**Background**

Our university laboratory studies how people respond to a humanlike face and to gestures. We need a life-size android upper body on a stand: a realistic female head that forms expressions, two arms with five-fingered hands, and a sensor that watches the visitor. Our own technicians will build and repair it.

**Goals**

- The head and neck have 32 separately driven movements, to suit our expression software.
- The face is soft to the touch and moves without visible joints.
- The eyes are 1.5 to 1.85 m above the floor.
- Each arm rises at least 60° sideways and 120° forward, and the elbow moves through at least 75°.
- Each hand grips 0.3 kg, and the arm carries it throughout its reach.
- A hand comes from hanging to chest height within 5 s.
- A touch point on each shoulder reads heart and skin signals.

**Constraints**

- Two robots a year.
- Parts and bought work cost at most €10,000 a robot, without staff time.
- With its arms hanging, the robot stands within 0.8 × 0.8 m. It weighs under 25 kg.
- For transport by car it comes apart into sections no longer than 1.2 m.
- It stays standing with one loaded arm stretched out in any direction.
- It carries our depth sensor at 1.1 to 1.4 m. The sensor is 249 wide, 66 deep and 46 mm high, on a foot 110 × 54 × 22 mm with a 1/4-20 socket 34 mm behind the front, and takes 12 V.
- Mains is 230 V, motion power is 6 V, and the host connects by USB.
- A latching stop cuts all motion power. No arm may drop suddenly when it does.
- Everything that visitors touch for measurement has reinforced insulation from the mains side.
- It is used in dry rooms at 15 to 30 °C.

**Design reasoning**

**1. What an outstretched arm asks**

I budget 1.3 kg for the shoulder and upper arm and 0.9 kg for the forearm and hand. The palm's load lies 0.74 m from the shoulder pivot.

| Joint | Working | Needed |
|---|---|---|
| Side lift | 0.3 × 0.74 + 0.9 × 0.52 + 1.3 × 0.20 = 0.95 kg·m | 9.3 Nm |
| Forward swing | 0.3 × 0.71 + 0.9 × 0.49 + 1.3 × 0.17 = 0.87 kg·m | 8.6 Nm |
| Elbow, and twist with the elbow bent | 0.3 × 0.405 + 0.9 × 0.19 = 0.29 kg·m | 2.9 Nm |

I count a third of a servo's stall torque as usable for long.

**2. Hobby servos and prints, because of the €10,000**

Industrial joint actuators would be faster and stiffer. Eight of them at even €800 would take €6,400 before the head is begun. I use large hobby servos of 2.4 Nm stall behind printed gearing, and a metal-geared 4.7 Nm one for the lift. None of them carries its joint directly, so every large joint needs a reduction. At two robots a year, injection tools for the arms would never pay.

**3. A column that parts at 790 mm**

A welded frame would be stiffer, but at 1.32 m in one piece it would exceed the transport limit. The column is slotted aluminium profile, 60 × 20 mm, in lengths of 790 and 530 mm with two 6 mm splice plates. Slot nuts take the legs, the supply's shelf and the control box without drilling.

The front leg is 325 mm, the rear leg 250 and each crossbar 288. The lines joining the legs' ends to the crossbars' ends pass at least 0.20 m from the column. A loaded arm stretched over one of them tips with about 0.7 kg·m, and some 14 kg of body holds with 14 × 0.20 = 2.8 kg·m. A visitor who presses on a shoulder patch, 1.4 m up, then tips it with only (2.8 − 0.7) × 9.81 / 1.4 = 15 N. So the ends of legs and crossbars must be screwed to the floor before any visitor comes near; the fixings, the column, the brackets at its foot and its splice have to be worked out for someone leaning on the robot, and it is then tied to its place. With the feet held, 300 N from the front at that height would strain the column to 300 × 1,400 × 10 / 19,500 = 215 N/mm², about where this aluminium yields.

The column is thinnest fore and aft. With both arms forward the top bows by about 20 Nm × 1.32² / (2 × 69 GPa × 19,500 mm⁴) = 13 mm. I accept that for light stock.

**4. A chest built round the sensor**

A closed printed chest would hide the drives. Two 8 mm acetal plates stand 72 mm apart, joined by webs and tie rods. The sensor looks through a window in the front plate and is held by its own tripod socket. The plates carry the shoulder pivots, 312 mm apart.

**5. Side lift by screw**

A worm wheel on the pivot would be 66 mm across and would lie where the swing gearbox has to be. So a servo in a swivelling cradle turns a 25 mm screw of 27 mm lead in a swivelling nut. The lever is shortest at the top, 53 mm, where the drive gives 4.7 × 2π × 53 / 27 × 0.57 = 33 Nm at stall and 11 for long. A lead of 33 mm would leave 9.4 for long, too little if the arms, once weighed, ask 10.2.

At stall the screw pushes with 2π × 4.7 × 0.57 / 0.027 = 620 N. A 6805 ball bearing leads this into the cradle. The horn only turns the screw, through four screw heads in slots. A cross pin lands in the nut at 72°, so the screw cannot run out.

**6. Swing and twist by worm**

A single-start worm on a 20-tooth wheel gives 2.4 × 20 × 0.45 = 21.6 Nm at stall and 7.2 for long, and holds without current. The worm is sintered nylon, because a filament print would be bent across its layers at every turn. Each joint's potentiometer hub floats on two thin arms, so it carries no bearing load.

**7. An elbow that holds itself**

The elbow's servo lies in the upper arm, with a screw of 16 mm lead. At its shortest lever of 26 mm it gives 11 Nm at stall and 3.6 for long. The lead angle is 13° and the efficiency 0.45, below a half, so the forearm should stay up without power.

**8. One servo a finger**

Micro servos, 23 × 12 × 28 mm, would not fit in fingers 17 mm wide and 16 thick. Five servos in the forearm each work a closing and an opening line. One servo sets the sum of the joints, so a finger wraps what it grips. A straight finger presses at its tip with 0.38 Nm / 0.088 m = 4.3 N at stall.

All five servos at stall draw the hand toward the elbow with 5 × 1.1 / 0.0104 = 530 N. A PTFE washer on the wrist cap takes this, not the gear.

**9. A metal neck**

The head is estimated at 2 kg, 0.18 m above the tilt axis. Tipped 20° sideways, it asks 1.2 Nm of the 1.7 that a 2.5 Nm servo gives for long through its rod. The lower nod has nothing in hand. Even upright, the head lies about 0.086 m in front of its axis and asks 2 × 9.81 × 0.086 = 1.7 Nm; leaned fully forward, at 0.13 m, it asks 2.5. So this joint must get a stronger servo or a balancing spring before release. The frame is bent 3 mm aluminium with small ball bearings.

**10. A skin that slides**

A glued skin could only stretch between fixed spots. This one is 3 mm silicone, buttoned on at rim, nose and chin. Its lower edge hangs free: in a deep nod it bends against the front plate and, through the notch there, against the neck's upper bearing plate. How it wears there is to be tested. At 21° of the upper nod the skin also meets the tilt servo, so the controller must stop the nod before that. Twenty-two anchors run in slots of the skull and jaw. Eyes and jaw fill the space behind the face, so the 22 micro servos stand on a deck at the open back, in rows of 8, 8 and 6. Each pulls a sheathed cord by about 14 mm. With two gaze pans, a shared tilt, two lid drives, the jaw and four neck axes, that makes 32.

**11. Power, stop and leads**

If everything stalls, the servos draw 39 + 39 + 30 = 108 A, so the supply gives 120 A; for stronger servos in swing and neck, supply, fuses and leads must be reckoned again. Each branch has a fuse and two relays in series, and each contact of the stop button drops one of them. The rails are then shorted, which brakes the motors. The shoulder patches connect to amplifiers that are to float behind reinforced insulation. Leads run up the column's sides, with free loops at the neck and shoulders.

**Making**

- Column, legs and rails: sawn profile, with square ends and no machining.
- Chest plates, webs, sensor shelf and neck deck: laser-cut acetal; tabs in slots locate the webs and the deck.
- Arms and hands: filament-printed ABS, laid with the main pull along the layers where the shape allows; the lead screws stand upright for their threads.
- Skull, jaw, face deck, worms and wrist pinions: sintered nylon. The skull's slanted stepped holes need no supports in powder.
- Eyes, lids and teeth: tinted resin prints.
- Neck: bent sheet, milled plates, a turned shaft and tapped hexagon pins.
- Skin: cast over its anchors in one mould, which is used again.
- Bought: 52 servos, bearings, potentiometers, supply, stop button and fasteners.

**Assembly and service**

1. Bolt up the stand, then the rear plate, webs and sensor shelf.
2. Set in the neck base and both shoulder drives, close the front plate and slide in the sensor.
3. Hang the arms, built up with their hands and lines.
4. Fit the neck and head, thread the cords, button on the skin and set each cord at its horn.
5. Lay the leads. Later, a comb in each forearm takes up stretched lines, and face cords are reset from behind.

**Check against the brief**

- 32 head and neck movements: met.
- Soft face without visible joints: silicone skin; its look in motion is to be tested.
- Eye height: met, 1.68 m.
- Arm ranges: met, 70° sideways to the controller's stop, 150° forward, 85° at the elbow.
- 0.3 kg throughout the reach: met for single moves and holding, by calculation. Missed for continuous work at full stretch: the swing needs 8.6 Nm of 7.2. The lift needs 9.3 Nm by the budget, and perhaps 10.2 once the arms are weighed, of 11; that is too close on an estimated efficiency, so its torque must be measured and, if short, the lead made finer. Before release the swing must get the lift's stronger servo, with a worm and wheel stronger than the printed ones, which still hold without current and are tested at that servo's stall. Grip is to be tested.
- Hand to chest in 5 s: to be tested; 85° of elbow takes 2.9 s unloaded, and 30° of swing runs meanwhile in 1.4 s, or 1.5 with the stronger servo.
- Shoulder touch points: provided; signals to be tested.
- Floor space: met, about 0.67 × 0.65 m with connectors and leads.
- Mass: budget 18.5 kg, possibly 20.4; to be weighed.
- Transport sections: met, 0.98 m with the elbows bent.
- Standing with an arm out: met by calculation, but not yet against a visitor's push.
- Sensor height: met, 1.25 m.
- Mains, 6 V and USB: met; a plug-in supply gives the sensor's 12 V.
- Stop without a sudden drop: to be tested. By their estimated efficiency of 0.45, worms and elbow barely hold; the side lift and neck should sink slowly. A joint that drops faster needs a brake.
- Reinforced insulation: not shown; the barrier's rated voltage, creepage and clearances must be laid down, then tested.
- Dry rooms: met; the joints have no seals and need none there. 15 to 30 °C: not shown; the heat of the servos under skin and covers must be measured at 30 °C, and vents added if they overheat.
- Two a year: met, with no tools but the skin's mould and a few drilling jigs.
- €10,000: not costed. Hobby servos, prints and stock profile serve it, but a priced parts list with the required changes must show it before release.

I accept printed bearing seats that may need dressing by hand. The short press seats of sleeves and potentiometer shafts, and the ABS under M8 heads and nuts, stay open: their pressure at the drives' stall and their creep under lasting load must be worked out, and the seats lengthened where either is too high.

The changes required above are not yet in the model: it still has the swing's weaker servo with the printed worm and wheel, a lower nod with neither stronger servo nor spring, and an upper nod that may run to 25°, and it lacks the floor fixings and a column, foot brackets and splice worked out for someone leaning on the robot.

design.py (build123d, millimetres) builds the pieces and their assembly, and ends with product, the parts list, where each made piece names the folder of its shop programs. Part 1 of 6:

FILE: design.py
"""Android: a silicone-skinned head with 32 servos, a plate chest, two printed arms and a profile stand."""

import functools
import math
from bisect import bisect
from collections import defaultdict, namedtuple
from contextlib import contextmanager, nullcontext
from itertools import accumulate

from build123d import *


# ---- Fits and screws
RUN = 0.3  # play on each side of a printed face that slides
SNUG = 0.15  # play on each side of a printed face that locates
PRESS = 0.06  # a printed hole is this much under the sleeve, pin or shaft that is pressed into it
GLUE = 0.1  # and this much over the steel pin or shaft that is glued into it
LEAD_IN = 0.6
PILOT = {2.2: 1.7, 2.9: 2.2, 3: 2.2, 3.5: 2.7}  # for screws that form their own thread
CLEAR = {2: 2.4, 2.2: 2.5, 2.9: 3.2, 3: 3.4, 3.5: 4, 4: 4.5, 5: 5.5, 6: 6.6, 8: 8.4}

# ---- Servos. Origin: on the shaft, in the underside of the lugs; the case lies toward +x
Servo = namedtuple("Servo", "length width nose below lug top boss boss_d span holes hole_d spline horn horn_t horn_d horn_pcd")
GIANT = Servo(66, 30, 16, 40, 3.5, 14, 17.6, 20, 84, (75, 18), 4.2, 8, 24, 3, 38, 31)
STANDARD = Servo(40.5, 20, 10, 27, 2.5, 10, 12, 13, 54, (48, 10), 3.4, 6, 16.5, 2.5, 21, 14)
MICRO = Servo(22.8, 12.2, 6, 18.5, 2, 6, 10, 11.5, 32, (27.8, 0), 2.4, 4.8, 13.5, 1.5, 7, 16)
HORN_PILOT, HORN_SCREW = (12, 1.5), 7  # the boss on the giant horn; depth of the standard shaft's M3 thread
LEAD_WAY = (5.7, 9)  # beside a giant servo's end, for its lead and plug
GROMMET, GROMMET_Z = (2.5, 4), -23  # where the lead leaves a standard servo's end: how far it stands out, and its width and height
LEAD_NOTCH = (4.2, 4.6)  # in the end of each standard servo's window, for grommet and lead: deep and wide
POT_SIDE, POT_HIGH, POT_SHAFT, POT_SHAFT_D, POT_FLAT = 12, 5, 9, 6, 1.5

# ---- Stand: 20-series profile with 6 slots, 30-series with 8 slots
COLUMN_W, COLUMN_T, BAR = 60, 20, 30
COLUMN_Y = 26
SPLICE_Z, COLUMN_TOP = 790, 1320
SPLICE_W, SPLICE_H, SPLICE_T, SPLICE_PITCH, SPLICE_SPARE = 60, 84, 6, 36, 27
SLOT_PITCH = 20
CROSSBAR, FRONT_LEG = 288, 325
REAR_LEG = 250
MAINS_PLUG_X, HOST_PLUG_X, PLUGS_Y = 11, -20, 225  # the free plugs and the sensor's plug-in supply are laid on the rear leg
SENSOR_SUPPLY, SENSOR_SUPPLY_Y = (44, 62, 32), 92
RAIL, RAIL_Z = 280, 360
SHELF_W, SHELF_H, SHELF_T = 124, 64, 5
SHELF_SCREW_Z = (-14, -50)
BRACKET, BRACKET_W, BRACKET_T, BRACKET_HOLE = 28, 17, 4.5, 18
Slot = namedtuple("Slot", "mouth lip room deep core")
SLOT_20, SLOT_30 = Slot(6, 1.8, 11, 6, 4.2), Slot(8, 2.2, 16, 9, 6.8)
SUPPLY, SUPPLY_Y, SUPPLY_BEZEL = (240, 210, 80), 76, (12, 1.5)  # the bezel round its panel: wide and proud
SUPPLY_POSTS = [(22, 20), (22, 48), (50, 48)]  # y, z
SUPPLY_STUDS, SUPPLY_STUD = [(-12, 40), (-46, 40)], (16, 14)  # x and z of plus and minus, on its back
BOX, BOX_WALL, BOX_Z, BOX_SCREW_Z = (160, 56, 124), 3, 660, 47
BOX_RIB_X, BOX_RIB = 67, (10, 3, 104)  # two ribs on the face toward the column: wide, proud, long
BOX_TOP_WAYS, BOX_LOW_WAYS, STOP_AT = [(-66, -10), (4, 64)], [(-62, 8), (22, 60)], (46, -14)
TIE_W, TIE_T, TIE_HALF = 4.8, 1.2, 48
COLUMN_TIE, BOX_TIES, HUB_TIES = 1040, (668, 630), (188, 120)
HUB, HUB_Z, HUB_LUG = (58, 36, 112), 98, 14

# ---- Chest. Origin: midway between the shoulder pivots
SHOULDER_Z = 1440
PLATE_T, PLATE_GAP = 8, 72
PLATE_IN, PLATE_OUT = PLATE_GAP / 2, PLATE_GAP / 2 + PLATE_T
PIVOT_X, EAR_R = 156, 12
SLEEVE = (9, 12)  # steel from nut to nut: the pivot bolts clamp these and no plastic
SLEEVE_HOLE, PIVOT_NUT_Y, PIVOT_END = SLEEVE[1] + RUN, 30.5, PLATE_OUT + RUN
NUT_AT, NUT_POST_D = (89, -31), 20
CRADLE_AT, SIGHT_D = (99, -95), 36
NOTCH = [(0, -67), (27, -50)]
FRONT_TOP = [(27, 21), (62, 21), (136, 27), (146, 22)]
FRONT_SIDE = [(132, -12), (132, -74), (169, -74), (169, -127), (157, -141), (138, -249)]
CRANK_WAY = [(27, 22), (38, 33), (38, 42)]  # the top of the rear notch is wider, for the lower nod's crank pin when the neck turns and tilts
REAR_TOP = [*CRANK_WAY, (50, 42), (98, 30), (148, 14)]
REAR_SIDE = [(129, -12), (129, -110), (165, -110), (165, -190), (157, -249)]
TONGUE = [(50, -249), (50, -275), (28, -275), (31, -284), (13, -284), (16, -275), (0, -275)]
WEB_X, TAB_Z, TAB_H = 36, (-103, -141, -262), 14
DECK_Z, DECK_T = -68, 6
TIE_AT, MID_TIE_Z = (78.5, -160), -101
SPARE_HOLES = [(78.5, -139), (102, -149), (142, -139), (142, -160)]
COLUMN_SCREW_Z = (-133, -264)
EDGE_NOTCH_X, NECK_SLIT_AT = (75, 101), (41, -41)
NECK_SLIT = (6, 30)  # no narrower than the laser cuts in this thickness
SENSOR, SENSOR_Z, SENSOR_FOOT = (249, 66, 46), -194, (110, 54, 22)
SENSOR_FRONT, SENSOR_LENS, SENSOR_BAR = -51, (-99, 1), (6.5, 12)
TRIPOD, TRIPOD_Y, TRIPOD_DEEP, TRIPOD_SCREW = (6.35, 1.27), 34, 10, 12.7  # the foot has the tripod socket of ISO 1222, 1/4-20 UNC
SENSOR_SHELF_Z = SENSOR_Z - SENSOR[2] / 2 - SENSOR_FOOT[2]
REAR_WINDOW, REAR_WINDOW_Z = (104, 52), -203
HOLDER_SCREW_X = (120, 134)
POT_CUP, POT_CUP_WALL, POT_CUP_ARMS = (27, 12.4), 1.7, 3.8  # the lift potentiometer's coupling: across and high, its wall, the height of its arms

# ---- Boards. The head has two servo boards of 16 channels; each arm's board has four 10 A plugs for its giant servos and six small ones
BOARD, BOARD_HOLES, BOARD_T, BOARD_POST = (84, 32), (76, 24), 1.6, 5
ARM_BOARD, ARM_BOARD_HOLES, ARM_BOARD_AT = (96, 52), (88, 44), (104, -200)
MAIN_BOARD, MAIN_HOLES = (134, 114), [(x, y) for x in (-62, 14, 62) for y in (53.5, -53.5)]
RELAY_X, FUSE_PEG, FUSE_PEG_D = (-39, -7, 25), (-17.75, 30.6), 2.4  # the peg of the fuse holder beside each relay
PATCH, PATCH_T = (54, 24), 0.8
# where the plugs stand on the boards
CHANNEL_PITCH, CHANNEL_Y, POWER_PLUG, BUS_PLUGS, PATCH_PLUG = 3.8, -10.5, (-36.5, 0), [(27, 12), (27, 6)], (23.3, -6)
ARM_CHANNEL_Y, ARM_INLET_Y = -17, 10  # on an arm's board the power and bus plugs stand so much further along y
GIANT_PLUG_X = {"lift": -33.5, "swing": -19.5, "twist": 19.5, "elbow": 33.5}
SMALL_PLUG_X = {axis: (k - 2.5) * CHANNEL_PITCH for k, axis in enumerate(("thumb", "index", "middle", "ring", "little", "wrist"))}
PLUS_LUGS, MINUS_LUGS, SENSE_PLUG, STOP_PLUG, USB_PLUG, XT60_PITCH = [(-15, 49), (-33, 49)], [(3, 49), (-51, 49)], (30, 51), (53, -52.5), (49, 56), 7.2
BRANCH_PLUGS = {"right": (-56, -45), "upper head": (-33, -45), "lower head": (-15, -45), "left": (10, -45)}
MAIN_BUS_PLUGS, PATCH_PLUGS = {"right": (24, -52.5), "lower head": (33.5, -52.5), "left": (43, -52.5)}, {"right": (39, -42.5), "left": (49, -42.5)}

# ---- Worm gearbox of swing and twist. Origin: on the wheel's axis, in the outside of the floor; the servo lies toward -y
MODULE, WHEEL_TEETH, WORM_PITCH_D, BACKLASH = 3, 20, 20, 0.25
WORM_X = -(MODULE * WHEEL_TEETH + WORM_PITCH_D) / 2
WORM_Z, WORM_HALF, WORM_JOURNAL, WORM_END, WORM_FLANGE_Y = 19.2, 22, 12, 30, -43.5
WORM_COLLAR = (21, 2.5)  # across and thick: the worm's thrust goes through these into the case
POT_HUB_D, FLEXURE_R, FLEXURE_T, FLEXURE_ARC = 10, 10, 1.3, 140  # the two arms on which the potentiometer's hub floats in the wheel
CASE_H, CASE_FLOOR, CASE_HALF, LID_T = 34, 4, 35.5, 5
WHEEL_ROOM_D, SPIGOT_D, SPIGOT_TOP, TEETH_TOP = 68, 30, 9.6, 25
SHOULDER_D, HUB_D, HUB_BORE, HUB_TOP, HUB_PCD = 52, 46, 32, 41, 39
FLANGE_Z = CASE_H + LID_T + 0.4
HORN_FLANGE = 5
CASE_BACK = [(19, -44), (-14, -44), (-19, -CASE_HALF), (-57, -CASE_HALF), (-57, CASE_HALF)]
SWING_OUTLINE = [*CASE_BACK, (-29, CASE_HALF), (-17, 48), (12, 48), (19, 42), (19, CASE_HALF), (42, CASE_HALF), (44, 33.5), (44, -33.5), (42, -CASE_HALF), (19, -CASE_HALF)]
TWIST_OUTLINE = [*CASE_BACK, (-33, CASE_HALF), (-16, 47), (6, 47), (22, 38), (32, 37), (43, 20), (43, -20), (30, -36), (19, -40)]
LID_SCREWS = [(-2, 41.5), (39, 0), (4, -39), (-51, 29.5)]
LINK_SCREW_X, LINK_Y, LINK_T, LINK_FOOT = (-26, -34), 25.5, 10, 12
SWING_X, SWING_Z = 133, -33
ARM_X, TWIST_Z = 240, -66
CAP_X, CAP_HALF, CAP_PLATE = 193, 31, 8
CAP_CENTRE, CAP_R, STRAP_T, STRAP_HALF = (200, -70), 71, 6, 34
CAP_SLOTS = [[(210, -19), (216, -16), (225, -54), (213, -54)], [(231, -22), (238, -27), (251, -54), (241, -54)]]
STRAP_WINDOWS, STRAP_SCREWS = (62, 42, 22), (80, 12)  # degrees above the horizontal
SWING_TAILS, TWIST_TAILS = (-24, 24), (-24, 16)
TAIL_NECK, TAIL_HEAD, TAIL_H = 8, 11, 5

# ---- Screw drive of side lift and elbow
SCREW_D, SCREW_DEPTH = 25, 2.5
Thread = namedtuple("Thread", "starts pitch length efficiency")  # greased
LIFT_THREAD = Thread(3, 9, 142, 0.57)
# A pin in a groove behind the lift screw's tip lands in the nut at this angle, so that the screw cannot run out; the controller stops 2 degrees short of it
LIFT_STOP, STOP_PIN, STOP_PIN_Z, STOP_PIN_OUT = 72, (5, 24), 135, 14  # the pin's diameter and length, its height on the screw, and the radius of its end
ELBOW_THREAD = Thread(2, 8, 134, 0.45)  # 13 degrees of lead angle under round flanks: it holds the forearm without current
NUT_D, LIFT_NUT, ELBOW_NUT = 36, (-40, 12), (-14, 14)
LIFT_SEAT, TRUNNION_D = -21, 16
ELBOW_TAB, ELBOW_POST_D = 8, 12
CRADLE_UNDER, CRADLE_FLOOR = 21, 8  # the elbow cradle's floor carries the screw's whole pull from the pin's tab to both walls
ELBOW_SEAT = CRADLE_UNDER + CRADLE_FLOOR + GIANT.below
CRADLE_HALF, CRADLE_FRONT, CRADLE_SEAM, CRADLE_DIMPLE = 18.5, -25, 34, (9, 30, 6)  # dimples: y, z, diameter
# Each screw stands in a ball bearing that leads its push and its pull into the cradle. The horn only turns it, by four screw heads
# in the slots of a hub that stands clear of the horn. Heights are from the horn's face
SCREW_BEARING, RING_SHOULDER = (25, 28.8, 37, 7), 28  # 6805: bore, inner ring, outside, width; across the shoulders that clamp its inner ring
HORN_FLOAT, DOG_D, DOG_PLATE, SCREW_COLLAR, RING_NIP = 1, 5.5, 3, 4.6, 0.2  # a dog is the head of an ISO 4762 M3; the hub's journal ends short of the inner ring by the nip
HUB_TONGUE, TONGUE_POCKET, HUB_SCREW_X, HUB_SCREW_Z = (24, 10, 3.2), 3.6, 4.5, 8  # the tongue: long, wide, and how deep it sits in the screw
HOUSING_END, HOUSING_HALF, HOUSING_LIP, HOUSING_BORE, HOUSING_SCREWS = 24, 25, 4, 34, (26, 41)
HOUSING_Z, HOUSING_T = 2 * HORN_FLOAT + DOG_PLATE, HOUSING_LIP + SCREW_BEARING[3] / 2
SCREW_FOOT = HOUSING_Z + HOUSING_LIP + SCREW_BEARING[3]
CHEEK_HALF, CHEEK_KEY, CHEEK_FLARE = 18, (8, 3, 3), (8, 16)  # the key: long, thick, high; the elbow's cheeks widen between these heights over the servo's seat

# ---- Upper arm. Origin: on the elbow's axis, z up the arm, x outward
ELBOW_Z = -336
FLANGE_TOP = TWIST_Z - FLANGE_Z - ELBOW_Z
FLANGE_UNDER, FLANGE_D = 224, 94
SIDE_X, SIDE_T = 28, 7
SIDE_OUTLINE = [(12, 0), (12, 40), (16, 60), (21, 125), (21, 190), (17, FLANGE_UNDER)]
SIDE_SCREW_Y, SIDE_SCREW_Z, COVER_SCREW_Z = 9, 213, (72, 196)
SPACER_Y, SPACER_Z = 15, (132, 148)
ELBOW_NUT_AT, LEVER_R, LEVER_ANGLE = (-10, 175), 42, 33
POT_MODULE, POT_TEETH = 1.5, 18
COVER_WALL, SHIELD_PROUD, COVER_SEAM_Z = 2.4, 2, 135
LOOM_EYE, LOOM_EYE_D = (0, 53, 200), 9  # on the rear cover
# z, half width, front, back, fullness
COVER_ROWS = [(48, 44, 64, 45, 2.6), (80, 45, 62, 46, 2.6), (130, 47, 57, 47, 2.4), (180, 47, 51, 47, 2.2), (FLANGE_UNDER, 46, 46, 46, 2)]
SHIELD = [(19, FLANGE_UNDER), (19, 204), (27, 200), (31, 165), (31, 125), (26, 87), (15, 59), (0, 49)]  # x, z; its tongue hangs below the rim
COVER_RIM, COVER_FLAP = 54, [(26, 54), (7, 30), (3, 30), (0, 40)]  # the rear cover ends in a pointed flap on each side: y, z
FLANGE_TAB_X, FLANGE_TAB = 23, (6, 14)

# ---- Forearm. Origin: on the elbow's axis, the hand lies toward -z
FORK_TOP, FORK_PLATE, FORK_PLUG, PLUG_FLAT, LUG_X, LUG_OUT = -18, -23, -42, 20, 20, 27.6
BOLT_SEAT, ELBOW_END = LUG_X + 4.5, SIDE_X + SIDE_T + 1.4  # the elbow's sleeves lie between these
PLUG_SCREW = (18, -30)
SHELL_WALL, WRIST_TOP, COLLAR_TOP, SEAM_Z = 2.5, -225, -213, -92
FOREARM_ROWS = [(WRIST_TOP, 32, 32, 32, 2), (COLLAR_TOP, 32, 32, 32, 2), (-185, 38, 35, 35, 2.2), (-150, 45, 39, 39, 2.4), (-115, 50, 41, 41, 2.4), (SEAM_Z, 52, 42, 42, 2.4),
                (-60, 48, 38, 40, 2.4), (FORK_PLATE, 39, 32, 34, 2.4)]
FOREARM_RIB = [(FORK_PLATE, 9, 34), (-60, 11, 40), (SEAM_Z + 4, 15, 42.5)]  # z, half width, front
BED_Y, BED_T, BED_SCREWS = -1, 8, [(38, -80), (37, -125), (24.5, -201)]
BED_POST, BED_POST_Y = (35, -63), -21  # for the cover's outer screw
# x, z of the shaft, y of the seat, the way that the case lies along z; thumb to little finger
FINGER_SERVOS = [(14, -80, -9, 1), (21, -116, BED_Y, -1), (0, -136, BED_Y, 1), (-21, -116, BED_Y, -1), (-14, -80, -9, 1)]
PULLEY_D, PULLEY_CORE, PULLEY_T = 24, 20, 6
GUIDE_Z, TENSIONER_Z, COMB_Y = -160, -184, -11
GUIDE_T, GUIDE_ROOT_T, GUIDE_TOP = 4, 8, -32  # the lines' guide thickens toward the bed, on the servos' side
# The comb slides up the bed on slots, and so deepens the bend in all ten lines. Its two bolts stand at its ends, in line with their pull
TENSIONER_X, TENSIONER_TRAVEL, TENSIONER_FOOT, COMB, NUT_POCKET = 25, 10, (60, 24, 5), (40, 15, 6), 3  # foot: wide, long, thick; comb: wide, high, thick
GUIDE_HOLES = [((11, -28), (5, -28)), ((25, -20), (19, -20)), ((8, -20), (-8, -20)), ((-19, -20), (-25, -20)), ((-5, -28), (-11, -28))]
WRIST_R, WRIST_SEAT, WRIST_FLOOR, WRIST_END, WRIST_BUMP = 31, -244, -278, -285, 37.5
WRIST_MODULE, PINION_TEETH, WRIST_TEETH = 1.5, 11, 13
PINION_FLANGE, PINION_LENGTH, PINION_SEAT = 3.2, 14.2, 6
PINION_X = WRIST_MODULE * (PINION_TEETH + WRIST_TEETH) / 2
LEAD_HOOD = (36, 8.6, 1.6)  # over the wrist servo's lead, on the side toward the body: out to, wide, wall
# The tendons draw the fork against the cap through a PTFE washer; the gear's ends stay clear of the pinion
THRUST_WASHER, THRUST_PLAY, GEAR_END_GAP = (22.4, 30, 1), 0.1, 1
FORK_FACE = WRIST_END - THRUST_WASHER[2] - THRUST_PLAY
WRIST_GEAR_TOP, WRIST_HUB, WRIST_BORE = WRIST_SEAT - STANDARD.horn - PINION_FLANGE - GEAR_END_GAP, 22, 11
WRIST_SCREWS, WRIST_SCREW_Z = (55, 150, 210, 305), -250
FORK_BASE, HAND_Z = -295, -310
BLOCK, NIPPLE, BLOCK_LEAN = (24, 30, 34), (11, 22, 6), 28  # the nipple: across, free length, length in the shell
SOCKET_AT, SOCKET_Z = {"left": (48, 49), "right": (14, 52)}, -99  # degrees from the outside toward the back, and radius

# ---- Hand. Origin: on the wrist bolt, x toward the thumb, the fingers lie toward -z, the palm faces -y
HAND_T, TENON, PIN_D = 16, 28, 3
KNUCKLE_GAP, FORK_HALF = HAND_T / 2 + 0.4, 6.8
CHANNEL_H = 11  # of the wide ways in palm and wing
# Each digit has a closing and an opening line, in a tunnel each. At a knuckle the opening line winds on a drum, and the closing line
# spans from a mouth beside the drum to the next phalanx: each goes 6 mm a radian, so the pair stays taut
LINE, LINE_Y, TUNNEL_D, DRUM_R, GROOVE, MOUTH = 0.8, (-4.4, 5.6), 2, 5.6, 2.4, 4.2
TIE_POCKET, TIE_BAR = (5, 8, 3), 3.5  # in the back of a tip: wide, long, and its distance from the fork; the bar that both lines are hitched to
NOSE_FROM = 2  # behind this y a tongue is square, and butts on the next phalanx when the joint is straight
# x, z of the knuckle, degrees of spread, size
DIGITS = {"index": (30, -120, 2, "Finger"), "middle": (10, -124, 0, "Finger"), "ring": (-11, -114, 0, "Finger"), "little": (-32, -100, -3, "Little")}
PHALANGES = {"Finger": (17, 36, 25, 27), "Little": (15, 28, 21, 23), "Thumb": (20, 38, 30)}  # width, lengths
THUMB_HINGE, THUMB_ROOT, THUMB_SPREAD, THUMB_LINES_Z = (22, -30, -70), (54, -80), 4, -50
WING_FROM, WING_ANGLE, WING_BARREL = (-35, -42), 35, (8, 44)
WING_ROLL = 8  # ring and little finger curl so far outward, and so come to lie beside the middle finger when the wing cups
PALM_POCKET = [(-7, -14), (8, -14), (10, -76), (33, -80), (33, -106), (6, -108), (6, -84), (-20, -44), (-20, -30)]
PALM_SCREWS = [(22, -21), (-26, -26), (0, -88)]
PALM_COVER_T, PALM_HOLES = 3, [(21, -83), (23, -103), (-16, -42)]

# ---- Face. Head coordinates: origin midway between the eyeballs' centres, the face looks along -y
HEAD_PITCH = 11.5
SKIN = 3
EYE_X, EYE_R = 31, 14
LID_GAP, LID_WALL = 0.5, 1
LID_R = EYE_R + LID_GAP + LID_WALL
# z, front y, half width, y where the side runs straight back, fullness
HEAD_ROWS = [(-124, 62, 26, 96, 2), (-118, 36, 28, 92, 2), (-114, 9, 29, 88, 2.1), (-110, -8, 32, 84, 2.2), (-104, -17, 39, 80, 2.2), (-96, -21, 49, 76, 2.1),
             (-84, -22, 57, 72, 2.1), (-66, -25, 62, 68, 2.2), (-48, -27, 66, 66, 2.5), (-30, -24, 69, 66, 2.8), (-14, -21, 71, 68, 2.9), (4, -19, 70, 72, 2.8),
             (22, -21, 71, 76, 2.7), (42, -16, 68, 76, 2.5), (62, -8, 61, 74, 2.3), (77, 4, 53, 72, 2.2), (88, 19, 42, 70, 2.1), (96, 36, 28, 69, 2), (100, 50, 16, 68, 2),
             (101.5, 63, 4, 67, 2)]
NECK_ROWS = [(-264, 109, 110, 146, 2.2), (-238, 99, 104, 138, 2.2), (-212, 88, 94, 132, 2.2), (-190, 78, 82, 126, 2.2), (-172, 71, 68, 124, 2.1), (-150, 58, 55, 118, 2),
             (-125, 43, 57, 106, 2), (-100, 36, 57, 98, 2), (-70, 38, 57, 92, 2), (-40, 44, 58, 90, 2), (-10, 50, 52, 88, 2)]
SKIN_EDGE = [(-264, 152), (-212, 140), (-172, 134), (-135, 140), (-105, 114), (-60, 98), (-20, 98), (20, 98), (60, 87), (88, 79), (101.5, 70)]  # z, y
# z, distance between the sections there
FACE_STEPS = [(-264, 9), (-150, 7), (-122, 1.5), (-108, 1.8), (-92, 2.4), (-80, 1.6), (-58, 1.6), (-50, 2), (-42, 1.4), (-26, 2.6), (-12, 2), (16, 2), (34, 6), (78, 5), (94, 2.4), (101.5, 0.4)]
ROOM_STEPS = [(-150, 9), (-118, 2), (-104, 3), (-80, 7), (60, 8), (80, 5)]
# z, height over the face, half width
NOSE_ROWS = [(-47, 0, 7), (-43, 4, 7), (-40, 13, 8), (-35, 20, 10), (-29, 22, 11), (-22, 19, 11), (-10, 11, 10), (2, 5, 9), (11, 2, 9), (24, 0, 10)]
MOUTH_Z, MOUTH_HALF, MOUTH_GAP = -68, 25, 5
UPPER_LIP, LOWER_LIP = (7, 6), (12, 7)  # height, and how far it stands out
# x, z, half width, half height, height: soft swellings and hollows, on both sides
FACE_RELIEF = {"eye socket": (27, 3, 19, 13, -8), "inner corner": (16, 2, 7, 11, -3), "brow": (38, 20, 18, 10, 2), "cheekbone": (44, -22, 19, 15, 3), "cheek": (31, -38, 13, 14, 3),
               "cheek hollow": (52, -58, 14, 18, -3), "mouth corner": (27, -68, 5, 6, -2), "chin groove": (0, -86, 18, 5, -3), "chin": (0, -100, 17, 9, 3),
               "philtrum": (0, -53, 3, 7, -1), "temple": (64, 24, 9, 18, -3), "throat": (0, -182, 11, 14, -4), "neck cord": (21, -172, 9, 24, 3)}
NOSE_WING = (11, -34, 7, 7, 9)
NOSTRIL = (8, -34, -40)
EYE_SLIT = [(18, -1), (24, 4), (32, 6), (41, 4.5), (47, 0.5), (41, -3.5), (32, -5), (24, -3.5)]  # x, z from the inner corner, over the top
BIB = [(0, -258), (27, -252), (49, -234), (62, -208), (65, -185), (63, -170), (59, -158)]  # x, z
EAR_AT, EAR_FLARE, EAR_BOWL = (73, 60, -18), 29, (3, -2)
EAR_OUTLINE = [(-7, 0), (-7, 14), (-2, 27), (9, 33), (21, 29), (27, 16), (25, 0), (18, -15), (9, -26), (1, -32), (-5, -28), (-7, -14)]  # back, up
# share of the outline, height over the ear's plane: from the root over the rim into the bowl
EAR_RINGS = [(0.6, -19), (0.66, -8), (0.86, -2), (1, 2), (0.97, 5.5), (0.86, 6), (0.77, 3), (0.66, 3), (0.54, 4.5), (0.42, 3), (0.32, -0.5), (0.15, -2)]

BROW = [(14, 20, 1.2), (17, 21, 2.3), (24, 24, 2.1), (34, 26.5, 1.8), (44, 25, 1.6), (50, 21, 1.4), (54, 16, 0.9)]  # x, z, half height
LASH = 5

# ---- Neck, in the chest's coordinates
STACK, STACK_PLATE, STACK_Z = (20, 22), (52, 56, 8), (-38, -20)
TURN_SEAT = 20.99  # 21 M7, for the outer ring of the 6801
TURN_BEARING, PIVOT_BEARING = (12, 14.9, 21, 5), (4, 5.6, 9, 4)  # 6801 and F684: bore, inner ring, outside, width
PIVOT_FLANGE, RING_PROUD = (10.3, 1), 0.5  # the F684's flange, and how far its inner ring stands out on each side
SHAFT_TOP, SHAFT_FLANGE, SHAFT_SCREW_X = -7, (26, 4), 9
SHAFT_NECK, SHAFT_END, CLIP_GROOVE = 14.5, -46, (9, 1.15)  # the groove is that of DIN 6799 size 9
COUPLING, COUPLING_FLOOR, CROSS_PIN, CROSS_PIN_Z = (24, 11.5), 2.5, 3, -43  # it joins the turn servo's horn to the shaft
SHEET, SHEET_R = 3, 3
YOKE_HALF, YOKE_WIDE, YOKE_FOOT, YOKE_SHOULDER, TILT_SERVO_Z = 14, 28, 10, 30, 16
CROSS_Z, CROSS = 48, (21.5, 13.5, 12)
CROSS_TAIL, NOD_POST, TILT_POST_X = (13, 22), (17, 1), -17
POST_FLATS, POST_LENGTH, POST_SOCKET, POST_THREADS = 8, 20, 22, ((5, 8.5), (3, 6))  # steel crank pins; size and depth of the thread at the foot and at the ball
STUD, STUD_IN = 14, 6.5
NECK_LINK, NECK_LEAN, NECK_HALF, NECK_WEB = 138, 26, 22, (36, 112)
NECK_FRONT, NECK_BACK = -22, 15
LOWER_SERVO_Z, UPPER_SERVO_Z = 39, 104
NECK_RODS = {"Tilt rod": 32, "Lower nod rod": 45, "Upper nod rod": 35}

# ---- Inside the head, in head coordinates
NOD_AT, HEAD_POST, POST_LUG_D, POST_SCREW_X = (85, -54), (100.4, -46.8), 17, 9.5
BASE_Z, BASE_T, BASE_WAY = -36, 4, (36, 65, 14)  # x, y and diameter of the ways for sheaths and leads
SKULL_WALL, SKULL_LOW, SKULL_SCREWS, PIVOT_WAY = 2.5, -56, [(54, 40), (56, 76)], 12
CHEEK_TAB, CHIN_CUP = ((38, 70), (-10, 22, 46), -72), (44, 24, -105)  # x, y and lowest z; the tab's rear edge slants
DECK_Y, FACE_DECK_T, DECK_FOOT = 92, 4, (51.5, 73, 3)
FACE_ROWS, FACE_PITCH = [(-19, 8), (14, 8), (47, 6)], 14.5  # z of the shafts, servos in the row
DECK_SCREWS, BRACKET_SCREWS = [(2.5 * FACE_PITCH, 78), (3.5 * FACE_PITCH, 86)], [(8, 28), (8, 57)]
# The skin is not glued: it is buttoned on at its rim and slides on the face. Anchors are cast into it; the peg of each runs in a slot
# of the skull or the jaw, and its cord draws it along the face toward the stop of a PTFE sheath at the slot's end.
# x, z, and the way of the pull seen from the front, in degrees up from outward; row by row of the servos, from the middle outward
ANCHORS = {"lower lip": (13, -83, -90), "frown": (28, -80, -60), "mouth corner": (33, -66, 10), "smile": (39, -52, 50), "upper lip": (11, -54, 90), "sneer": (21, -42, 85),
           "cheek": (42, -28, 35), "squint": (56, 2, 0), "inner brow": (13, 29, 90), "middle brow": (33, 32, 90), "outer brow": (50, 26, 85)}
ON_JAW = ("lower lip", "frown")
ANCHOR_DISC, ANCHOR_DEEP, PEG, EYE_DEEP = (9, 0.8), 1.1, (4, 3.6), 1.6
SKIN_DATUM = (0, -44, -2)  # in front of the nose: toward this point the silicone shrinks along the face, and so stays round its anchors
PULL_SLOT, SLOT_BEHIND = (16, 4.6, 4.4), 5  # from the peg to the stop, wide, deep
CORD, SHEATH, CORD_HOLE, STOP_D, STOP_LIP, STOP_LENGTH = 0.8, 2, 1.2, 6, 3, 8
STOP_SLANT = (45, 70)  # in the skull and in the jaw
LIP_PLAY, LIP_DISH = 1.2, (14, 0.8, 1)  # the lip lags behind the jaw: wider slots there, and a dish under its anchors: across, deep, and how far behind the peg
FIN, FIN_HOLE = (3.6, 9.3, 15.8), 11.5  # on the face deck, a stop beside each horn: thick, from and to under the shaft; its hole
BUTTON, BUTTON_HEAD = 5, (6.6, 2.4)
# where the skin is buttoned on: a point within the head, and the way from it to the skin
SKULL_BUTTONS = [((0, 0, -28), (0, -1, 0)), ((0, 62, -46), (1, 0, 0)), ((0, 70, 24), (1, 0, 0)), ((0, 68, 58), (1, 0, 0)), ((20, 62, 0), (0, 0, 1))]
JAW_BUTTONS = [((0, 0, -88), (0, -1, 0)), ((0, 0, -98), (0, -1, 0)), ((23, 0, -96), (0, -1, 0))]
# the sheaths' ways from the face deck to their stops, clear of the eyes' and the jaw's works
SHEATH_WAYS = {"lower lip": [(21, 77, -30), (32, 65, -36), (32, 53, -58), (23, 45, -77), (10, 29, -94), (4, 13, -102)], "frown": [(31, 71, -31), (35, 64, -42), (35, 56, -60), (30, 43, -82), (28, 26, -91)],
               "mouth corner": [(42, 72, -31), (38, 59, -43), (38, 44, -51), (40, 26, -56)], "smile": [(60, 77, -23), (54, 44, -18), (47, 17, -24)],
               "upper lip": [(16, 77, 0), (20, 61, -15), (21, 29, -19), (14, 2, -26)], "sneer": [(28, 77, 0), (26, 62, -14), (23, 27, -17), (21, 9, -16)], "cheek": [(48, 44, -6)],
               "squint": [(58, 70, 2)], "inner brow": [(12, 42, 46)], "middle brow": [(27, 48, 46)], "outer brow": [(41, 60, 41), (40, 34, 46)]}
REAR_FRAME, REAR_FRAME_AT, REAR_FRAME_TILT, REAR_POST_X = (104, 16, 72), (137, 38), 28, 47
REAR_POSTS = [(47, 62), (54, 41)]  # x on the face deck, z
PAN_LINK, TILT_LINK, JAW_LINK, LINK_THICK = 36, 56, 27, 2.4
PAN_SERVO_Z, EYE_SLOT = 15.2, 2.3
IRIS_D, PUPIL_D, IRIS_Y = 13, 5, -11
CAMERA_Y, CAMERA_WAY = -6, (-7, 6, -7)  # the pupils' seat, and where the lead of the right eye's camera leaves the ball
TILT_PIN, TILT_SERVO = (4, 16), (15, 60, 10)
LID_LEVER, LID_BAR = 17, 7
# edges of the shell and place of bar and lever, in degrees up from the front; x of the hubs; side of the lever
LIDS = {"Upper lids": ((20, 75), 70, 275, (6.6, 9.6), 1), "Lower lids": ((300, 340), 330, 270, (9.9, 12.9), -1)}
LID_SERVO_Y, LID_SERVO_Z = 36, -27
JAW_AT, JAW_X, JAW_PIN, JAW_SERVO = (52, -46), 46, (22, -75), (15, 30, -48)
JAW_FLOOR, PALATE_Z, TEETH_H = -78, -59, 7.5


# ---- Shared curves and features

def through(rows, at):
    """The row at `at`, on smooth curves through the given rows that never overshoot them."""
    k = min(max(bisect([r[0] for r in rows], at) - 1, 0), len(rows) - 2)
    step = rows[k + 1][0] - rows[k][0]
    t = min(max((at - rows[k][0]) / step, 0), 1)

    def slope(j, i):
        rates = [(rows[m + 1][i] - rows[m][i]) / (rows[m + 1][0] - rows[m][0]) for m in (j - 1, j) if 0 <= m < len(rows) - 1]
        p, q = rates[0], rates[-1]
        return 2 * p * q / (p + q) if p * q > 0 else 0

    return [(1 + 2 * t) * (1 - t) ** 2 * rows[k][i] + t * (1 - t) ** 2 * step * slope(k, i) + t * t * (3 - 2 * t) * rows[k + 1][i] + t * t * (t - 1) * step * slope(k + 1, i)
            for i in range(1, len(rows[0]))]


def blend(a, b, radius):
    """The larger of a and b, with the corner between them rounded."""
    return max(a, b) + max(radius - abs(a - b), 0) ** 2 / (4 * radius)


def polar(r, degrees):
    return r * math.cos(math.radians(degrees)), r * math.sin(math.radians(degrees))


def both(points):
    """An outline from its right half, which runs from top to bottom."""
    return [*points, *((-x, z) for x, z in reversed(points) if x)]


def pair(x, *rest):
    return [(x, *rest), (-x, *rest)]


def block(x, y, z, mode=Mode.ADD):
    """A box between two values each of x, y and z; one value stands for plus and minus."""
    spans = [sorted(v) if isinstance(v, tuple) else (-v, v) for v in (x, y, z)]
    add(Solid.make_box(*(b - a for a, b in spans), Plane(origin=[a for a, _ in spans])), mode=mode)


def rods(d, starts, way, length):
    return [Solid.make_cylinder(d / 2, length, Plane(origin=start, z_dir=way)) for start in starts]


def boss(d, starts, way, length, lead=0):
    """Round bosses from each start along the way; `lead` chamfers their ends."""
    add([r.chamfer(lead, None, [r.edges().filter_by(GeomType.CIRCLE).sort_by(Axis((0, 0, 0), way))[-1]]) if lead else r for r in rods(d, starts, way, length)])


def bore(d, starts, way, depth, lead=0):
    """Holes from each start along the way; `lead` chamfers their mouths."""
    add(rods(d, starts, way, depth), mode=Mode.SUBTRACT)
    if lead:
        add([Solid.make_cone(d / 2 + lead, d / 2, lead, Plane(origin=start, z_dir=way)) for start in starts], mode=Mode.SUBTRACT)


def countersink(starts, way, depth, above=0):
    """Holes for countersunk 3 mm screws, with room for the head over a curved face."""
    bore(CLEAR[3], starts, way, depth, lead=(6 - CLEAR[3]) / 2 + 0.15)
    if above:
        bore(6.3, starts, -Vector(way), above)


def layer(face, axis, low, high):
    """A prism between two values along an axis. The face is drawn in (y, z) for x, (x, z) for y, and (x, y) for z."""
    face = Face(Wire.make_polygon(face)) if isinstance(face, list) else face
    plane, way = {"x": (Plane.YZ.offset(low), (1, 0, 0)), "y": (Plane.XZ.offset(-low), (0, 1, 0)), "z": (Plane.XY.offset(low), (0, 0, 1))}[axis]
    return [Solid.extrude(plane * f, Vector(way) * (high - low)) for f in face.faces()]


def slab(face, axis, low, high, mode=Mode.ADD):
    add(layer(face, axis, low, high), mode=mode)


def turned(profile):
    """A solid of revolution about z, from points (radius, z)."""
    return Solid.revolve(Face(Wire.make_polygon([(r, 0, z) for r, z in profile])), 360, Axis.Z)


def hexagon(flats):
    return [polar(flats / math.sqrt(3), 60 * k) for k in range(6)]


def gear_face(module, teeth, backlash=0.0):
    """Involute teeth of 20 degrees, one centred on +x."""
    pitch = module * teeth / 2
    base, root, tip = pitch * math.cos(math.radians(20)), pitch - 1.25 * module, pitch + module
    involute = lambda r: math.degrees(math.tan(a := math.acos(min(base / r, 1))) - a)
    half = lambda r: 90 / teeth - math.degrees(backlash / 2 / pitch) + involute(pitch) - involute(r)
    low, edges = max(base, root), []
    for k in range(teeth):
        at = lambda r, side, k=k: polar(r, 360 * k / teeth + side * half(r))
        for side in (-1, 1):
            edges.append(Edge.make_three_point_arc(at(low, side), at((low + tip) / 2, side), at(tip, side)))
            if low > root:
                edges.append(Edge.make_line(at(root, side), at(low, side)))
        edges += [Edge.make_line(at(tip, -1), at(tip, 1)), Edge.make_line(at(root, 1), at(root, -1, k + 1))]
    return Face(Wire(edges))


def twisted(face, low, high, lead, zero=0):
    """The face screwed up along z on a right-hand helix; at z = zero it stands as drawn."""
    start = face.moved(Location((0, 0, low), (0, 0, 360 * (low - zero) / lead)))
    return Solid.extrude_linear_with_rotation(start, (0, 0, low), (0, 0, high - low), 360 * (high - low) / lead)


def oval(half, front, back, full, z=0):
    """A closed section, fuller than an ellipse; the front lies toward -y."""
    points = []
    for k in range(28):
        c, s = polar(1, 100 + 360 * k / 28)
        r = (abs(c) ** full + abs(s) ** full) ** (-1 / full)
        points.append((half * r * c, (back if s > 0 else front) * r * s, z))
    return Wire([Edge.make_spline(points, periodic=True, parameters=list(range(29)))])


def hull(rows, grow=0.0, past=0.0):
    """A limb lofted through rows (z, half width, front, back, fullness), `grow` larger all round and `past` longer at each end."""
    low, high = rows[0][0] - past, rows[-1][0] + past
    sections = []
    for k in range(21):
        half, front, back, full = through(rows, z := low + (high - low) * k / 20)
        sections.append(oval(half + grow, front + grow, back + grow, full, z))
    return Solid.make_loft(sections)


def seam(rows, z, grow=0.0, way=-1):
    """A V groove round a limb, for its front (-1) or its rear (1) half."""
    half, *depths, full = through(rows, z)
    waist = Solid.make_loft([oval(half + grow + out, *(depth + grow + out for depth in depths[::-way]), full, z + up) for out, up in ((1, -1.6), (-0.6, 0), (1, 1.6))], ruled=True)
    add(Solid.make_box(140, 140, 3, Plane(origin=(-70, -70, z - 1.5))) - waist.rotate(Axis.Z, 90 * (1 + way)), mode=Mode.SUBTRACT)


def other_hand(part):
    return mirror(part, about=Plane.XZ)


def lug_holes(servo):
    middle = servo.length / 2 - servo.nose
    return [(middle + a * servo.holes[0] / 2, y) for a in (-1, 1) for y in sorted({-servo.holes[1] / 2, servo.holes[1] / 2})]


def servo_room(servo):
    """From and to along the case, and half the width, of the window that takes a servo."""
    return (-servo.nose - RUN, servo.length - servo.nose + RUN), servo.width / 2 + RUN


def servo_window():
    """The opening that a standard servo goes through bottom first, with the notch for its lead."""
    ((near, far), half), (deep, wide) = servo_room(STANDARD), LEAD_NOTCH
    side = [(far, half), (near, half), (near, wide / 2), (near - deep, wide / 2)]
    return Face(Wire.make_polygon([*side, *((x, -y) for x, y in reversed(side))]))


def pot_shaft(play=0.0):
    """The section of a potentiometer's shaft, with its flat toward +x."""
    return Face(Wire.make_circle(POT_SHAFT_D / 2 + play)) - Face.make_rect(4, 8).moved(Pos(POT_FLAT + play + 2, 0))


# ---- Bought parts

HEADS = {"TAPPING": {2.2: (4.2, 1.8), 2.9: (5.5, 2.4), 3.5: (6.6, 2.9)}, "ISO7045": {2: (4, 1.6), 3: (5.6, 2.4)}, "ISO7380": {3: (5.7, 1.65), 4: (7.6, 2.2), 5: (9.5, 2.75), 6: (10.5, 3.3)},
         "ISO4762": {3: (5.5, 3), 4: (7, 4), 5: (8.5, 5), 6: (10, 6)}}
NUTS = {4: (7, 3.2, 5), 5: (8, 4.7, 6), 6: (10, 5.2, 7), 8: (13, 6.8, 9.2)}  # across flats, height, height with nylon ring
WASHERS = {4: (4.3, 9, 0.8), 6: (6.4, 12, 1.6), 8: (8.4, 16, 1.6)}

def make_standard(name):
    """A screw, nut, washer, rod or pin by its catalogue name."""
    kind, size = name.split()
    d, length = (*map(float, size.lstrip("M").split("x")), 0)[:2]
    r = d / 2
    with BuildPart() as part:
        if kind in HEADS:
            across, high = HEADS[kind][d]
            point = [(0.1 * d, -length), (r, 0.8 * d - length)] if kind == "TAPPING" else [(0.38 * d, -length), (r, 0.12 * d - length)]
            rim, crown = {"ISO4762": (0.9, 0.45), "ISO7380": (0.3, 0.22)}.get(kind, (0.55, 0.32))
            add(turned([(0, -length), *point, (r, 0), (across / 2, 0), (across / 2, rim * high), (crown * across, high), (0, high)]))
        elif kind == "WOOD":
            add(turned([(0, -length), (0.1, -length), (r, 1.2 * d - length), (r, -r), (d, 0), (0, 0)]))
        elif kind == "ISO4017":
            boss(d, [(0, 0, 0)], (0, 0, -1), length, lead=0.6)
            slab(hexagon(NUTS[d][0]), "z", 0, 5.3)
        elif kind == "ROD":
            boss(d, [(0, 0, 0)], (0, 0, -1), length, lead=0.6)
        elif kind == "ISO2338":
            add(turned([(0, 0), (0.4 * d, 0), (r, 0.1 * d), (r, length - 0.1 * d), (0.4 * d, length), (0, length)]))
        elif kind == "ISO7089":
            hole, across, thick = WASHERS[d]
            add(turned([(hole / 2, 0), (across / 2, 0), (across / 2, thick), (hole / 2, thick)]))
        else:
            flats, high, locked = NUTS[d]
            slab(hexagon(flats), "z", 0, 6.4 if kind == "DIN1587" else high)
            if kind == "ISO10511":
                add(Solid.make_cone(0.47 * flats, 0.4 * flats, locked - high, Plane.XY.offset(high)))
            if kind == "DIN1587":
                boss(12.3, [(0, 0, 6.4)], (0, 0, 1), 3.4)
                add(Solid.make_sphere(6.15, Plane.XY.offset(9.8), angle1=0))
            bore(d, [(0, 0, 0)], (0, 0, 1), 9.6)
    return part.part


def make_servo(servo):
    with BuildPart() as part:
        block((-servo.nose, servo.length - servo.nose), servo.width / 2, (-servo.below, servo.top))
        fillet(part.edges().filter_by(Axis.Z), servo.width / 15)
        middle = servo.length / 2 - servo.nose
        block((middle - servo.span / 2, middle + servo.span / 2), servo.width * 0.43, (0, servo.lug))
        boss(servo.boss_d, [(0, 0, servo.top)], (0, 0, 1), servo.boss - servo.top)
        bore(servo.spline + 0.1, [(0, 0, servo.boss)], (0, 0, -1), 6)
        bore(servo.hole_d, [(x, y, 0) for x, y in lug_holes(servo)], (0, 0, 1), servo.lug)
        if servo is STANDARD:
            boss(GROMMET[1], [(-servo.nose, 0, GROMMET_Z)], (-1, 0, 0), GROMMET[0], lead=0.5)
    return part.part


def horn_holes(servo, z=0):
    """Four on the giant horn, two on the standard one, one on the micro servo's arm."""
    count = {GIANT: 4, STANDARD: 2, MICRO: 1}[servo]
    return [(*polar(servo.horn_pcd / 2, 360 * k / count), z) for k in range(count)]


def make_horn(servo):
    """A servo's splined output shaft with its horn: a disc, or one arm on the micro servo."""
    under, r = servo.horn - servo.horn_t, servo.horn_pcd / 2
    with BuildPart() as part:
        boss(servo.spline, [(0, 0, servo.boss - 6)], (0, 0, 1), under - servo.boss + 6)
        boss(servo.horn_d, [(0, 0, under)], (0, 0, 1), servo.horn_t)
        if servo is MICRO:
            slab([(0, -3), (r + 2, -2), (r + 2, 2), (0, 3)], "z", under, servo.horn)
        elif servo is GIANT:
            boss(HORN_PILOT[0], [(0, 0, servo.horn)], (0, 0, 1), HORN_PILOT[1], lead=0.4)
        else:
            bore(3, [(0, 0, servo.horn)], (0, 0, -1), HORN_SCREW)
        bore(2 if servo is MICRO else 3, horn_holes(servo, under), (0, 0, 1), servo.horn_t)
    return part.part


def make_pot():
    with BuildPart() as part:
        block(POT_SIDE / 2, POT_SIDE / 2, (0, POT_HIGH))
        bore(POT_SHAFT_D + 0.1, [(0, 0, POT_HIGH)], (0, 0, -1), 4)
    return part.part


def make_pot_shaft():
    with BuildPart() as part:
        boss(POT_SHAFT_D, [(0, 0, POT_HIGH - 4)], (0, 0, 1), 5)
        slab(pot_shaft(), "z", POT_HIGH + 1, POT_HIGH + POT_SHAFT)
    return part.part


def make_slot_nut(slot):
    """Origin: in the profile's face, over the thread; the slot runs along x."""
    with BuildPart() as part:
        half, neck = slot.room / 2 - 0.8, slot.mouth / 2 - 0.2
        slab(both([(neck, -0.6), (neck, -slot.lip), (half, -slot.lip), (half, -slot.lip - 1.2), (neck, -slot.lip - 3.2)]), "x", -5, 5)
        bore(5, [(0, 0, 0)], (0, 0, -1), 6)
    return part.part


def make_bracket():
    """Die-cast corner bracket. Origin: in the corner; its legs lie along +x and +z."""
    wide = BRACKET_W
    with BuildPart() as part:
        slab([(0, 0), (BRACKET, 0), (BRACKET, BRACKET_T), (BRACKET_T, BRACKET), (0, BRACKET)], "y", -wide / 2, wide / 2)
        block((BRACKET_T, BRACKET), wide / 2 - 2.5, (BRACKET_T, BRACKET), Mode.SUBTRACT)
        bore(CLEAR[5], [(BRACKET_HOLE, 0, 0)], (0, 0, 1), BRACKET_T)
        bore(CLEAR[5], [(0, 0, BRACKET_HOLE)], (1, 0, 0), BRACKET_T)
    return part.part


def make_depth_sensor():
    """Kinect for Windows v2 on its foot. Origin: the middle of its front."""
    wide, deep, high = SENSOR
    with BuildPart() as part:
        block(wide / 2, (0, deep), high / 2)
        chamfer(part.edges().filter_by(Axis.X), 1.5)
        block(wide / 2, (0, 1), (8 - high / 2, 9 - high / 2), Mode.SUBTRACT)
        block(SENSOR_FOOT[0] / 2, (SENSOR_BAR[0], 7 + SENSOR_FOOT[1]), (-high / 2 - SENSOR_FOOT[2], -high / 2))
        slab([(2, -high / 2 - 2), (SENSOR_BAR[0], -high / 2 - 2), (SENSOR_BAR[0], -high / 2 - 2 - SENSOR_BAR[1]), (0, -high / 2 - 2 - SENSOR_BAR[1]), (0, -high / 2 - 4)], "x", -wide / 2, wide / 2)  # microphones
        bore(26, [in_hand(SENSOR_LENS)], (0, 1, 0), 0.5)
        bore(11, [in_hand(SENSOR_LENS, 0.5)], (0, 1, 0), 2, lead=1.8)
        boss(6, [in_hand(SENSOR_LENS, 2.5)], (0, -1, 0), 1, lead=0.6)
        bore(11, [(104, 0, 1)], (0, 1, 0), 0.6)
        bore(TRIPOD[0], [(0, TRIPOD_Y, -high / 2 - SENSOR_FOOT[2])], (0, 0, 1), TRIPOD_DEEP)
    return part.part


def make_tripod_screw():
    with BuildPart() as part:
        boss(TRIPOD[0], [(0, 0, 0)], (0, 0, -1), TRIPOD_SCREW, lead=LEAD_IN)
        add(turned([(0, 0), (5.5, 0), (5.5, 1), (2.6, 3.3), (0, 3.3)]))
    return part.part


def make_supply():
    """Bench supply. Origin: the middle of its underside's front edge."""
    wide, deep, high = SUPPLY
    with BuildPart() as part:
        block(wide / 2, (0, deep), (0, high))
        block((-wide / 2, SUPPLY_BEZEL[0] - wide / 2), (-SUPPLY_BEZEL[1], deep + SUPPLY_BEZEL[1]), (0, high + SUPPLY_BEZEL[1]))
        fillet([edge for edge in part.edges().filter_by(Axis.X) if edge.center().Z > 1], 3)
        add([Solid.make_box(21, 1.5, 3, Plane(origin=(25 * i - 69, 0, 8 * k + 14))) for i in range(6) for k in range(7)], mode=Mode.SUBTRACT)
        boss(11, [(-wide / 2, y, z) for y, z in SUPPLY_POSTS], (-1, 0, 0), 10, lead=1)
        bore(4, [(-wide / 2 - 10, y, z) for y, z in SUPPLY_POSTS], (1, 0, 0), 14)
        boss(SUPPLY_STUD[0], [(x, deep, z) for x, z in SUPPLY_STUDS], (0, 1, 0), SUPPLY_STUD[1], lead=1)
    return part.part


def make_banana_plug():
    with BuildPart() as part:
        add(turned([(0, -12), (2, -12), (2, 0), (4.5, 0), (4.5, 14), (2.5, 26), (0, 26)]))
    return part.part


def make_stop_button():
    """Latching mushroom button for a 22 mm panel hole. Origin: in the panel's outside."""
    with BuildPart() as part:
        add(turned([(0, -34), (11, -34), (11, 0), (14, 0), (14, 6), (8, 6), (8, 12), (19, 14), (19, 19), (12, 24), (0, 25)]))
    return part.part


def make_ring(hole, across, thick):
    with BuildPart() as part:
        add(turned([(hole / 2, 0), (across / 2, 0), (across / 2, thick), (hole / 2, thick)]))
    return part.part


def make_bearing_ring(bearing, outer):
    hole, inner, across, wide = bearing
    return make_ring(inner + 0.4, across, wide) if outer else make_ring(hole, inner, wide)


def make_flanged_ring(outer):
    """A ring of the F684. Origin: on the inside of the cheek that it is pressed into."""
    (hole, inner, across, wide), (flange, thick) = PIVOT_BEARING, PIVOT_FLANGE
    with BuildPart() as part:
        if outer:
            add(turned([(inner / 2 + 0.2, 0), (across / 2, 0), (across / 2, wide - thick), (flange / 2, wide - thick), (flange / 2, wide), (inner / 2 + 0.2, wide)]))
        else:
            add(turned([(hole / 2, -RING_PROUD), (inner / 2, -RING_PROUD), (inner / 2, wide + RING_PROUD), (hole / 2, wide + RING_PROUD)]))
    return part.part


def make_cable_tie(deep, half, tail):
    """Drawn tight round the column and the cables at its sides. Origin: the column's middle."""
    with BuildPart() as part:
        with BuildSketch(Plane.XY.offset(-TIE_W / 2)):
            loop = Polygon(*both([(COLUMN_W / 2 + 1, deep), (half, deep - 1), (half, -7), (COLUMN_W / 2 + 1, -deep)])[::-1], align=None, mode=Mode.PRIVATE)
            offset(loop, TIE_T)
            add(loop, mode=Mode.SUBTRACT)
        extrude(amount=TIE_W)
        block((half + 0.2, half + 6), (-6, 0), 4)
        slab([(half + 5, -2.4), (half + tail, 0.45 * tail), (half + tail, 0.45 * tail + TIE_W / 2), (half + 5, 0)], "y", -3.6, -3.6 + TIE_T)
    return part.part


def hub_holes():
    return -HUB_LUG / 2, HUB[2] + HUB_LUG / 2


def make_hub():
    """The depth sensor's adapter, with a USB hub. Origin: the middle of its lower edge on the column."""
    with BuildPart() as part:
        block(HUB[0] / 2, (0, HUB[1]), (0, HUB[2]))
        fillet(part.edges().filter_by(Axis.Z), 4)
        block(10, (0, BOX_WALL), (-HUB_LUG, HUB[2] + HUB_LUG))  # lugs
        bore(CLEAR[5], [(0, 0, z) for z in hub_holes()], (0, 1, 0), BOX_WALL)
        for z in HUB_TIES:
            block(HUB[0], (0, TIE_T + 0.2), (z - HUB_Z - 4.5, z - HUB_Z + 4.5), Mode.SUBTRACT)
    return part.part


def make_floor_plug(wide, long, high):
    with BuildPart() as part:
        block(wide / 2, (0, long), (0, high))
        chamfer(part.edges().filter_by(Axis.Y), high / 5)
    return part.part


def make_insert(d, length):
    with BuildPart() as part:
        add(turned([(d / 2, 0), (d / 2 + 0.5, 0), (d / 2 + 0.5, -length), (d / 2, -length)]))
    return part.part

# ---- Stand

def profile_face(cells, size, slot):
    """Slotted profile of `cells` squares side by side along x."""
    half, mouth, room = size / 2, slot.mouth / 2, slot.room / 2
    groove = both([(mouth, half + 1), (mouth, half - slot.lip), (room, half - slot.lip), (room, half - slot.lip - 1.6), (mouth - 0.2, half - slot.deep)])
    centres = [(k - (cells - 1) / 2) * size for k in range(cells)]
    with BuildSketch() as sketch:
        RectangleRounded(cells * size, size, 1.5)
        for x, turn in [*((x, turn) for x in centres for turn in (0, 180)), (centres[0], 90), (centres[-1], 270)]:
            with Locations(Location((x, 0), turn)):
                Polygon(*groove[::-1], align=None, mode=Mode.SUBTRACT)
        with Locations([(x, 0) for x in centres]):
            Circle(slot.core / 2, mode=Mode.SUBTRACT)
        for x in centres[1:]:
            with Locations((x - half, 0)):
                Polygon(*both([(2.7, half - 1.8), (2.7, 6), (5.8, 2.8), (5.8, -2.8), (2.7, -6), (2.7, 1.8 - half)])[::-1], align=None, mode=Mode.SUBTRACT)
    return sketch.sketch


def make_profile(face, length):
    with BuildPart() as part:
        extrude(face, amount=length, dir=(0, 0, 1))
    return part.part


def make_lower_column():
    return make_profile(profile_face(3, COLUMN_T, SLOT_20), SPLICE_Z)


def make_upper_column():
    return make_profile(profile_face(3, COLUMN_T, SLOT_20), COLUMN_TOP - SPLICE_Z)


def make_front_leg():
    return make_profile(profile_face(3, COLUMN_T, SLOT_20), FRONT_LEG)


def make_rear_leg():
    return make_profile(profile_face(3, COLUMN_T, SLOT_20), REAR_LEG)


def make_crossbar():
    return make_profile(profile_face(1, BAR, SLOT_30), CROSSBAR)


def make_shelf_rail():
    return make_profile(profile_face(1, BAR, SLOT_30), RAIL)


def make_splice_plate():
    with BuildPart() as part:
        with BuildSketch():
            RectangleRounded(SPLICE_W, SPLICE_H, 2)
            with GridLocations(2 * SLOT_PITCH, SPLICE_PITCH, 2, 2):
                Circle(3, mode=Mode.SUBTRACT)
            with GridLocations(0, 2 * SPLICE_SPARE, 1, 2):
                Circle(2, mode=Mode.SUBTRACT)
        extrude(amount=SPLICE_T)
    return part.part


def make_shelf_plate():
    """Origin: the middle of its top edge."""
    with BuildPart() as part:
        with BuildSketch() as sketch:
            Polygon(*both([(SHELF_W / 2, 0), (SHELF_W / 2, -BRACKET), (COLUMN_W / 2, -SHELF_H)])[::-1], align=None)
            fillet(sketch.vertices(), 3)
            with Locations(*pair((COLUMN_W + BAR) / 2, -BRACKET_HOLE), *(at for z in SHELF_SCREW_Z for at in pair(SLOT_PITCH, z))):
                Circle(CLEAR[5] / 2, mode=Mode.SUBTRACT)
        extrude(amount=SHELF_T)
    return part.part


def box_corners():
    return [(x, z) for z in (BOX[2] / 2 - 7, 7 - BOX[2] / 2) for x, in pair(BOX[0] / 2 - 7)]


def board_holes(holes):
    return [(x, y) for y in (holes[1] / 2, -holes[1] / 2) for x, in pair(holes[0] / 2)]


def make_control_box():
    """Origin: the middle of the face on the column; it opens toward +y."""
    wide, deep, high = BOX
    with BuildPart() as part:
        block(wide / 2, (0, deep), high / 2)
        fillet(part.edges().filter_by(Axis.Y), 6)
        offset(amount=-BOX_WALL, openings=part.faces().sort_by(Axis.Y)[-1])
        for x, in pair(BOX_RIB_X):
            block((x - BOX_RIB[0] / 2, x + BOX_RIB[0] / 2), (-BOX_RIB[1], 0), BOX_RIB[2] / 2)
        boss(10, [(x, BOX_WALL, z) for x, z in box_corners()], (0, 1, 0), deep - BOX_WALL)
        boss(7, [(x, BOX_WALL, z) for x, z in MAIN_HOLES], (0, 1, 0), BOARD_POST + 2)
        bore(PILOT[2.9], [(x, deep, z) for x, z in box_corners()], (0, -1, 0), 12)
        bore(PILOT[2.9], [(x, BOX_WALL + BOARD_POST + 2, z) for x, z in MAIN_HOLES], (0, -1, 0), 7)
        bore(CLEAR[5], [(0, 0, z) for z, in pair(BOX_SCREW_Z)], (0, 1, 0), BOX_WALL)
        for z in BOX_TIES:
            block(wide / 2, (0, TIE_T + 0.2), (z - BOX_Z - 4.5, z - BOX_Z + 4.5), Mode.SUBTRACT)
        for x in BOX_TOP_WAYS:
            block(x, (deep - 18, deep), (high / 2 - BOX_WALL, high / 2), Mode.SUBTRACT)
        for x in BOX_LOW_WAYS:
            block(x, (11, 25), (BOX_WALL - high / 2, -high / 2), Mode.SUBTRACT)
    return part.part


def make_control_lid():
    with BuildPart() as part:
        with BuildSketch():
            RectangleRounded(BOX[0], BOX[2], 6)
            with Locations(box_corners()):
                Circle(CLEAR[2.9] / 2, mode=Mode.SUBTRACT)
            with Locations(STOP_AT):
                Circle(11, mode=Mode.SUBTRACT)  # 22 mm panel hole of the stop button
            with Locations((-24, 0)), GridLocations(34, 8, 3, 7):
                SlotOverall(26, 3, mode=Mode.SUBTRACT)
        extrude(amount=BOX_WALL)
    return part.part


def make_board(size, holes, thick=BOARD_T):
    with BuildPart() as part:
        with BuildSketch():
            Rectangle(*size)
            if holes:
                with Locations(holes):
                    Circle(1.6, mode=Mode.SUBTRACT)
        extrude(amount=thick)
    return part.part


def channel_at(k):
    return (k - 7.5) * CHANNEL_PITCH, CHANNEL_Y


def make_servo_board():
    return make_board(BOARD, board_holes(BOARD_HOLES))


def make_arm_board():
    return make_board(ARM_BOARD, board_holes(ARM_BOARD_HOLES))


def make_main_board():
    with BuildPart() as part:
        add(make_board(MAIN_BOARD, MAIN_HOLES))
        bore(FUSE_PEG_D, [(x + FUSE_PEG[0], FUSE_PEG[1], 0) for x in RELAY_X], (0, 0, 1), BOARD_T)
    return part.part


def make_touch_patch():
    return make_board(PATCH, None, PATCH_T)
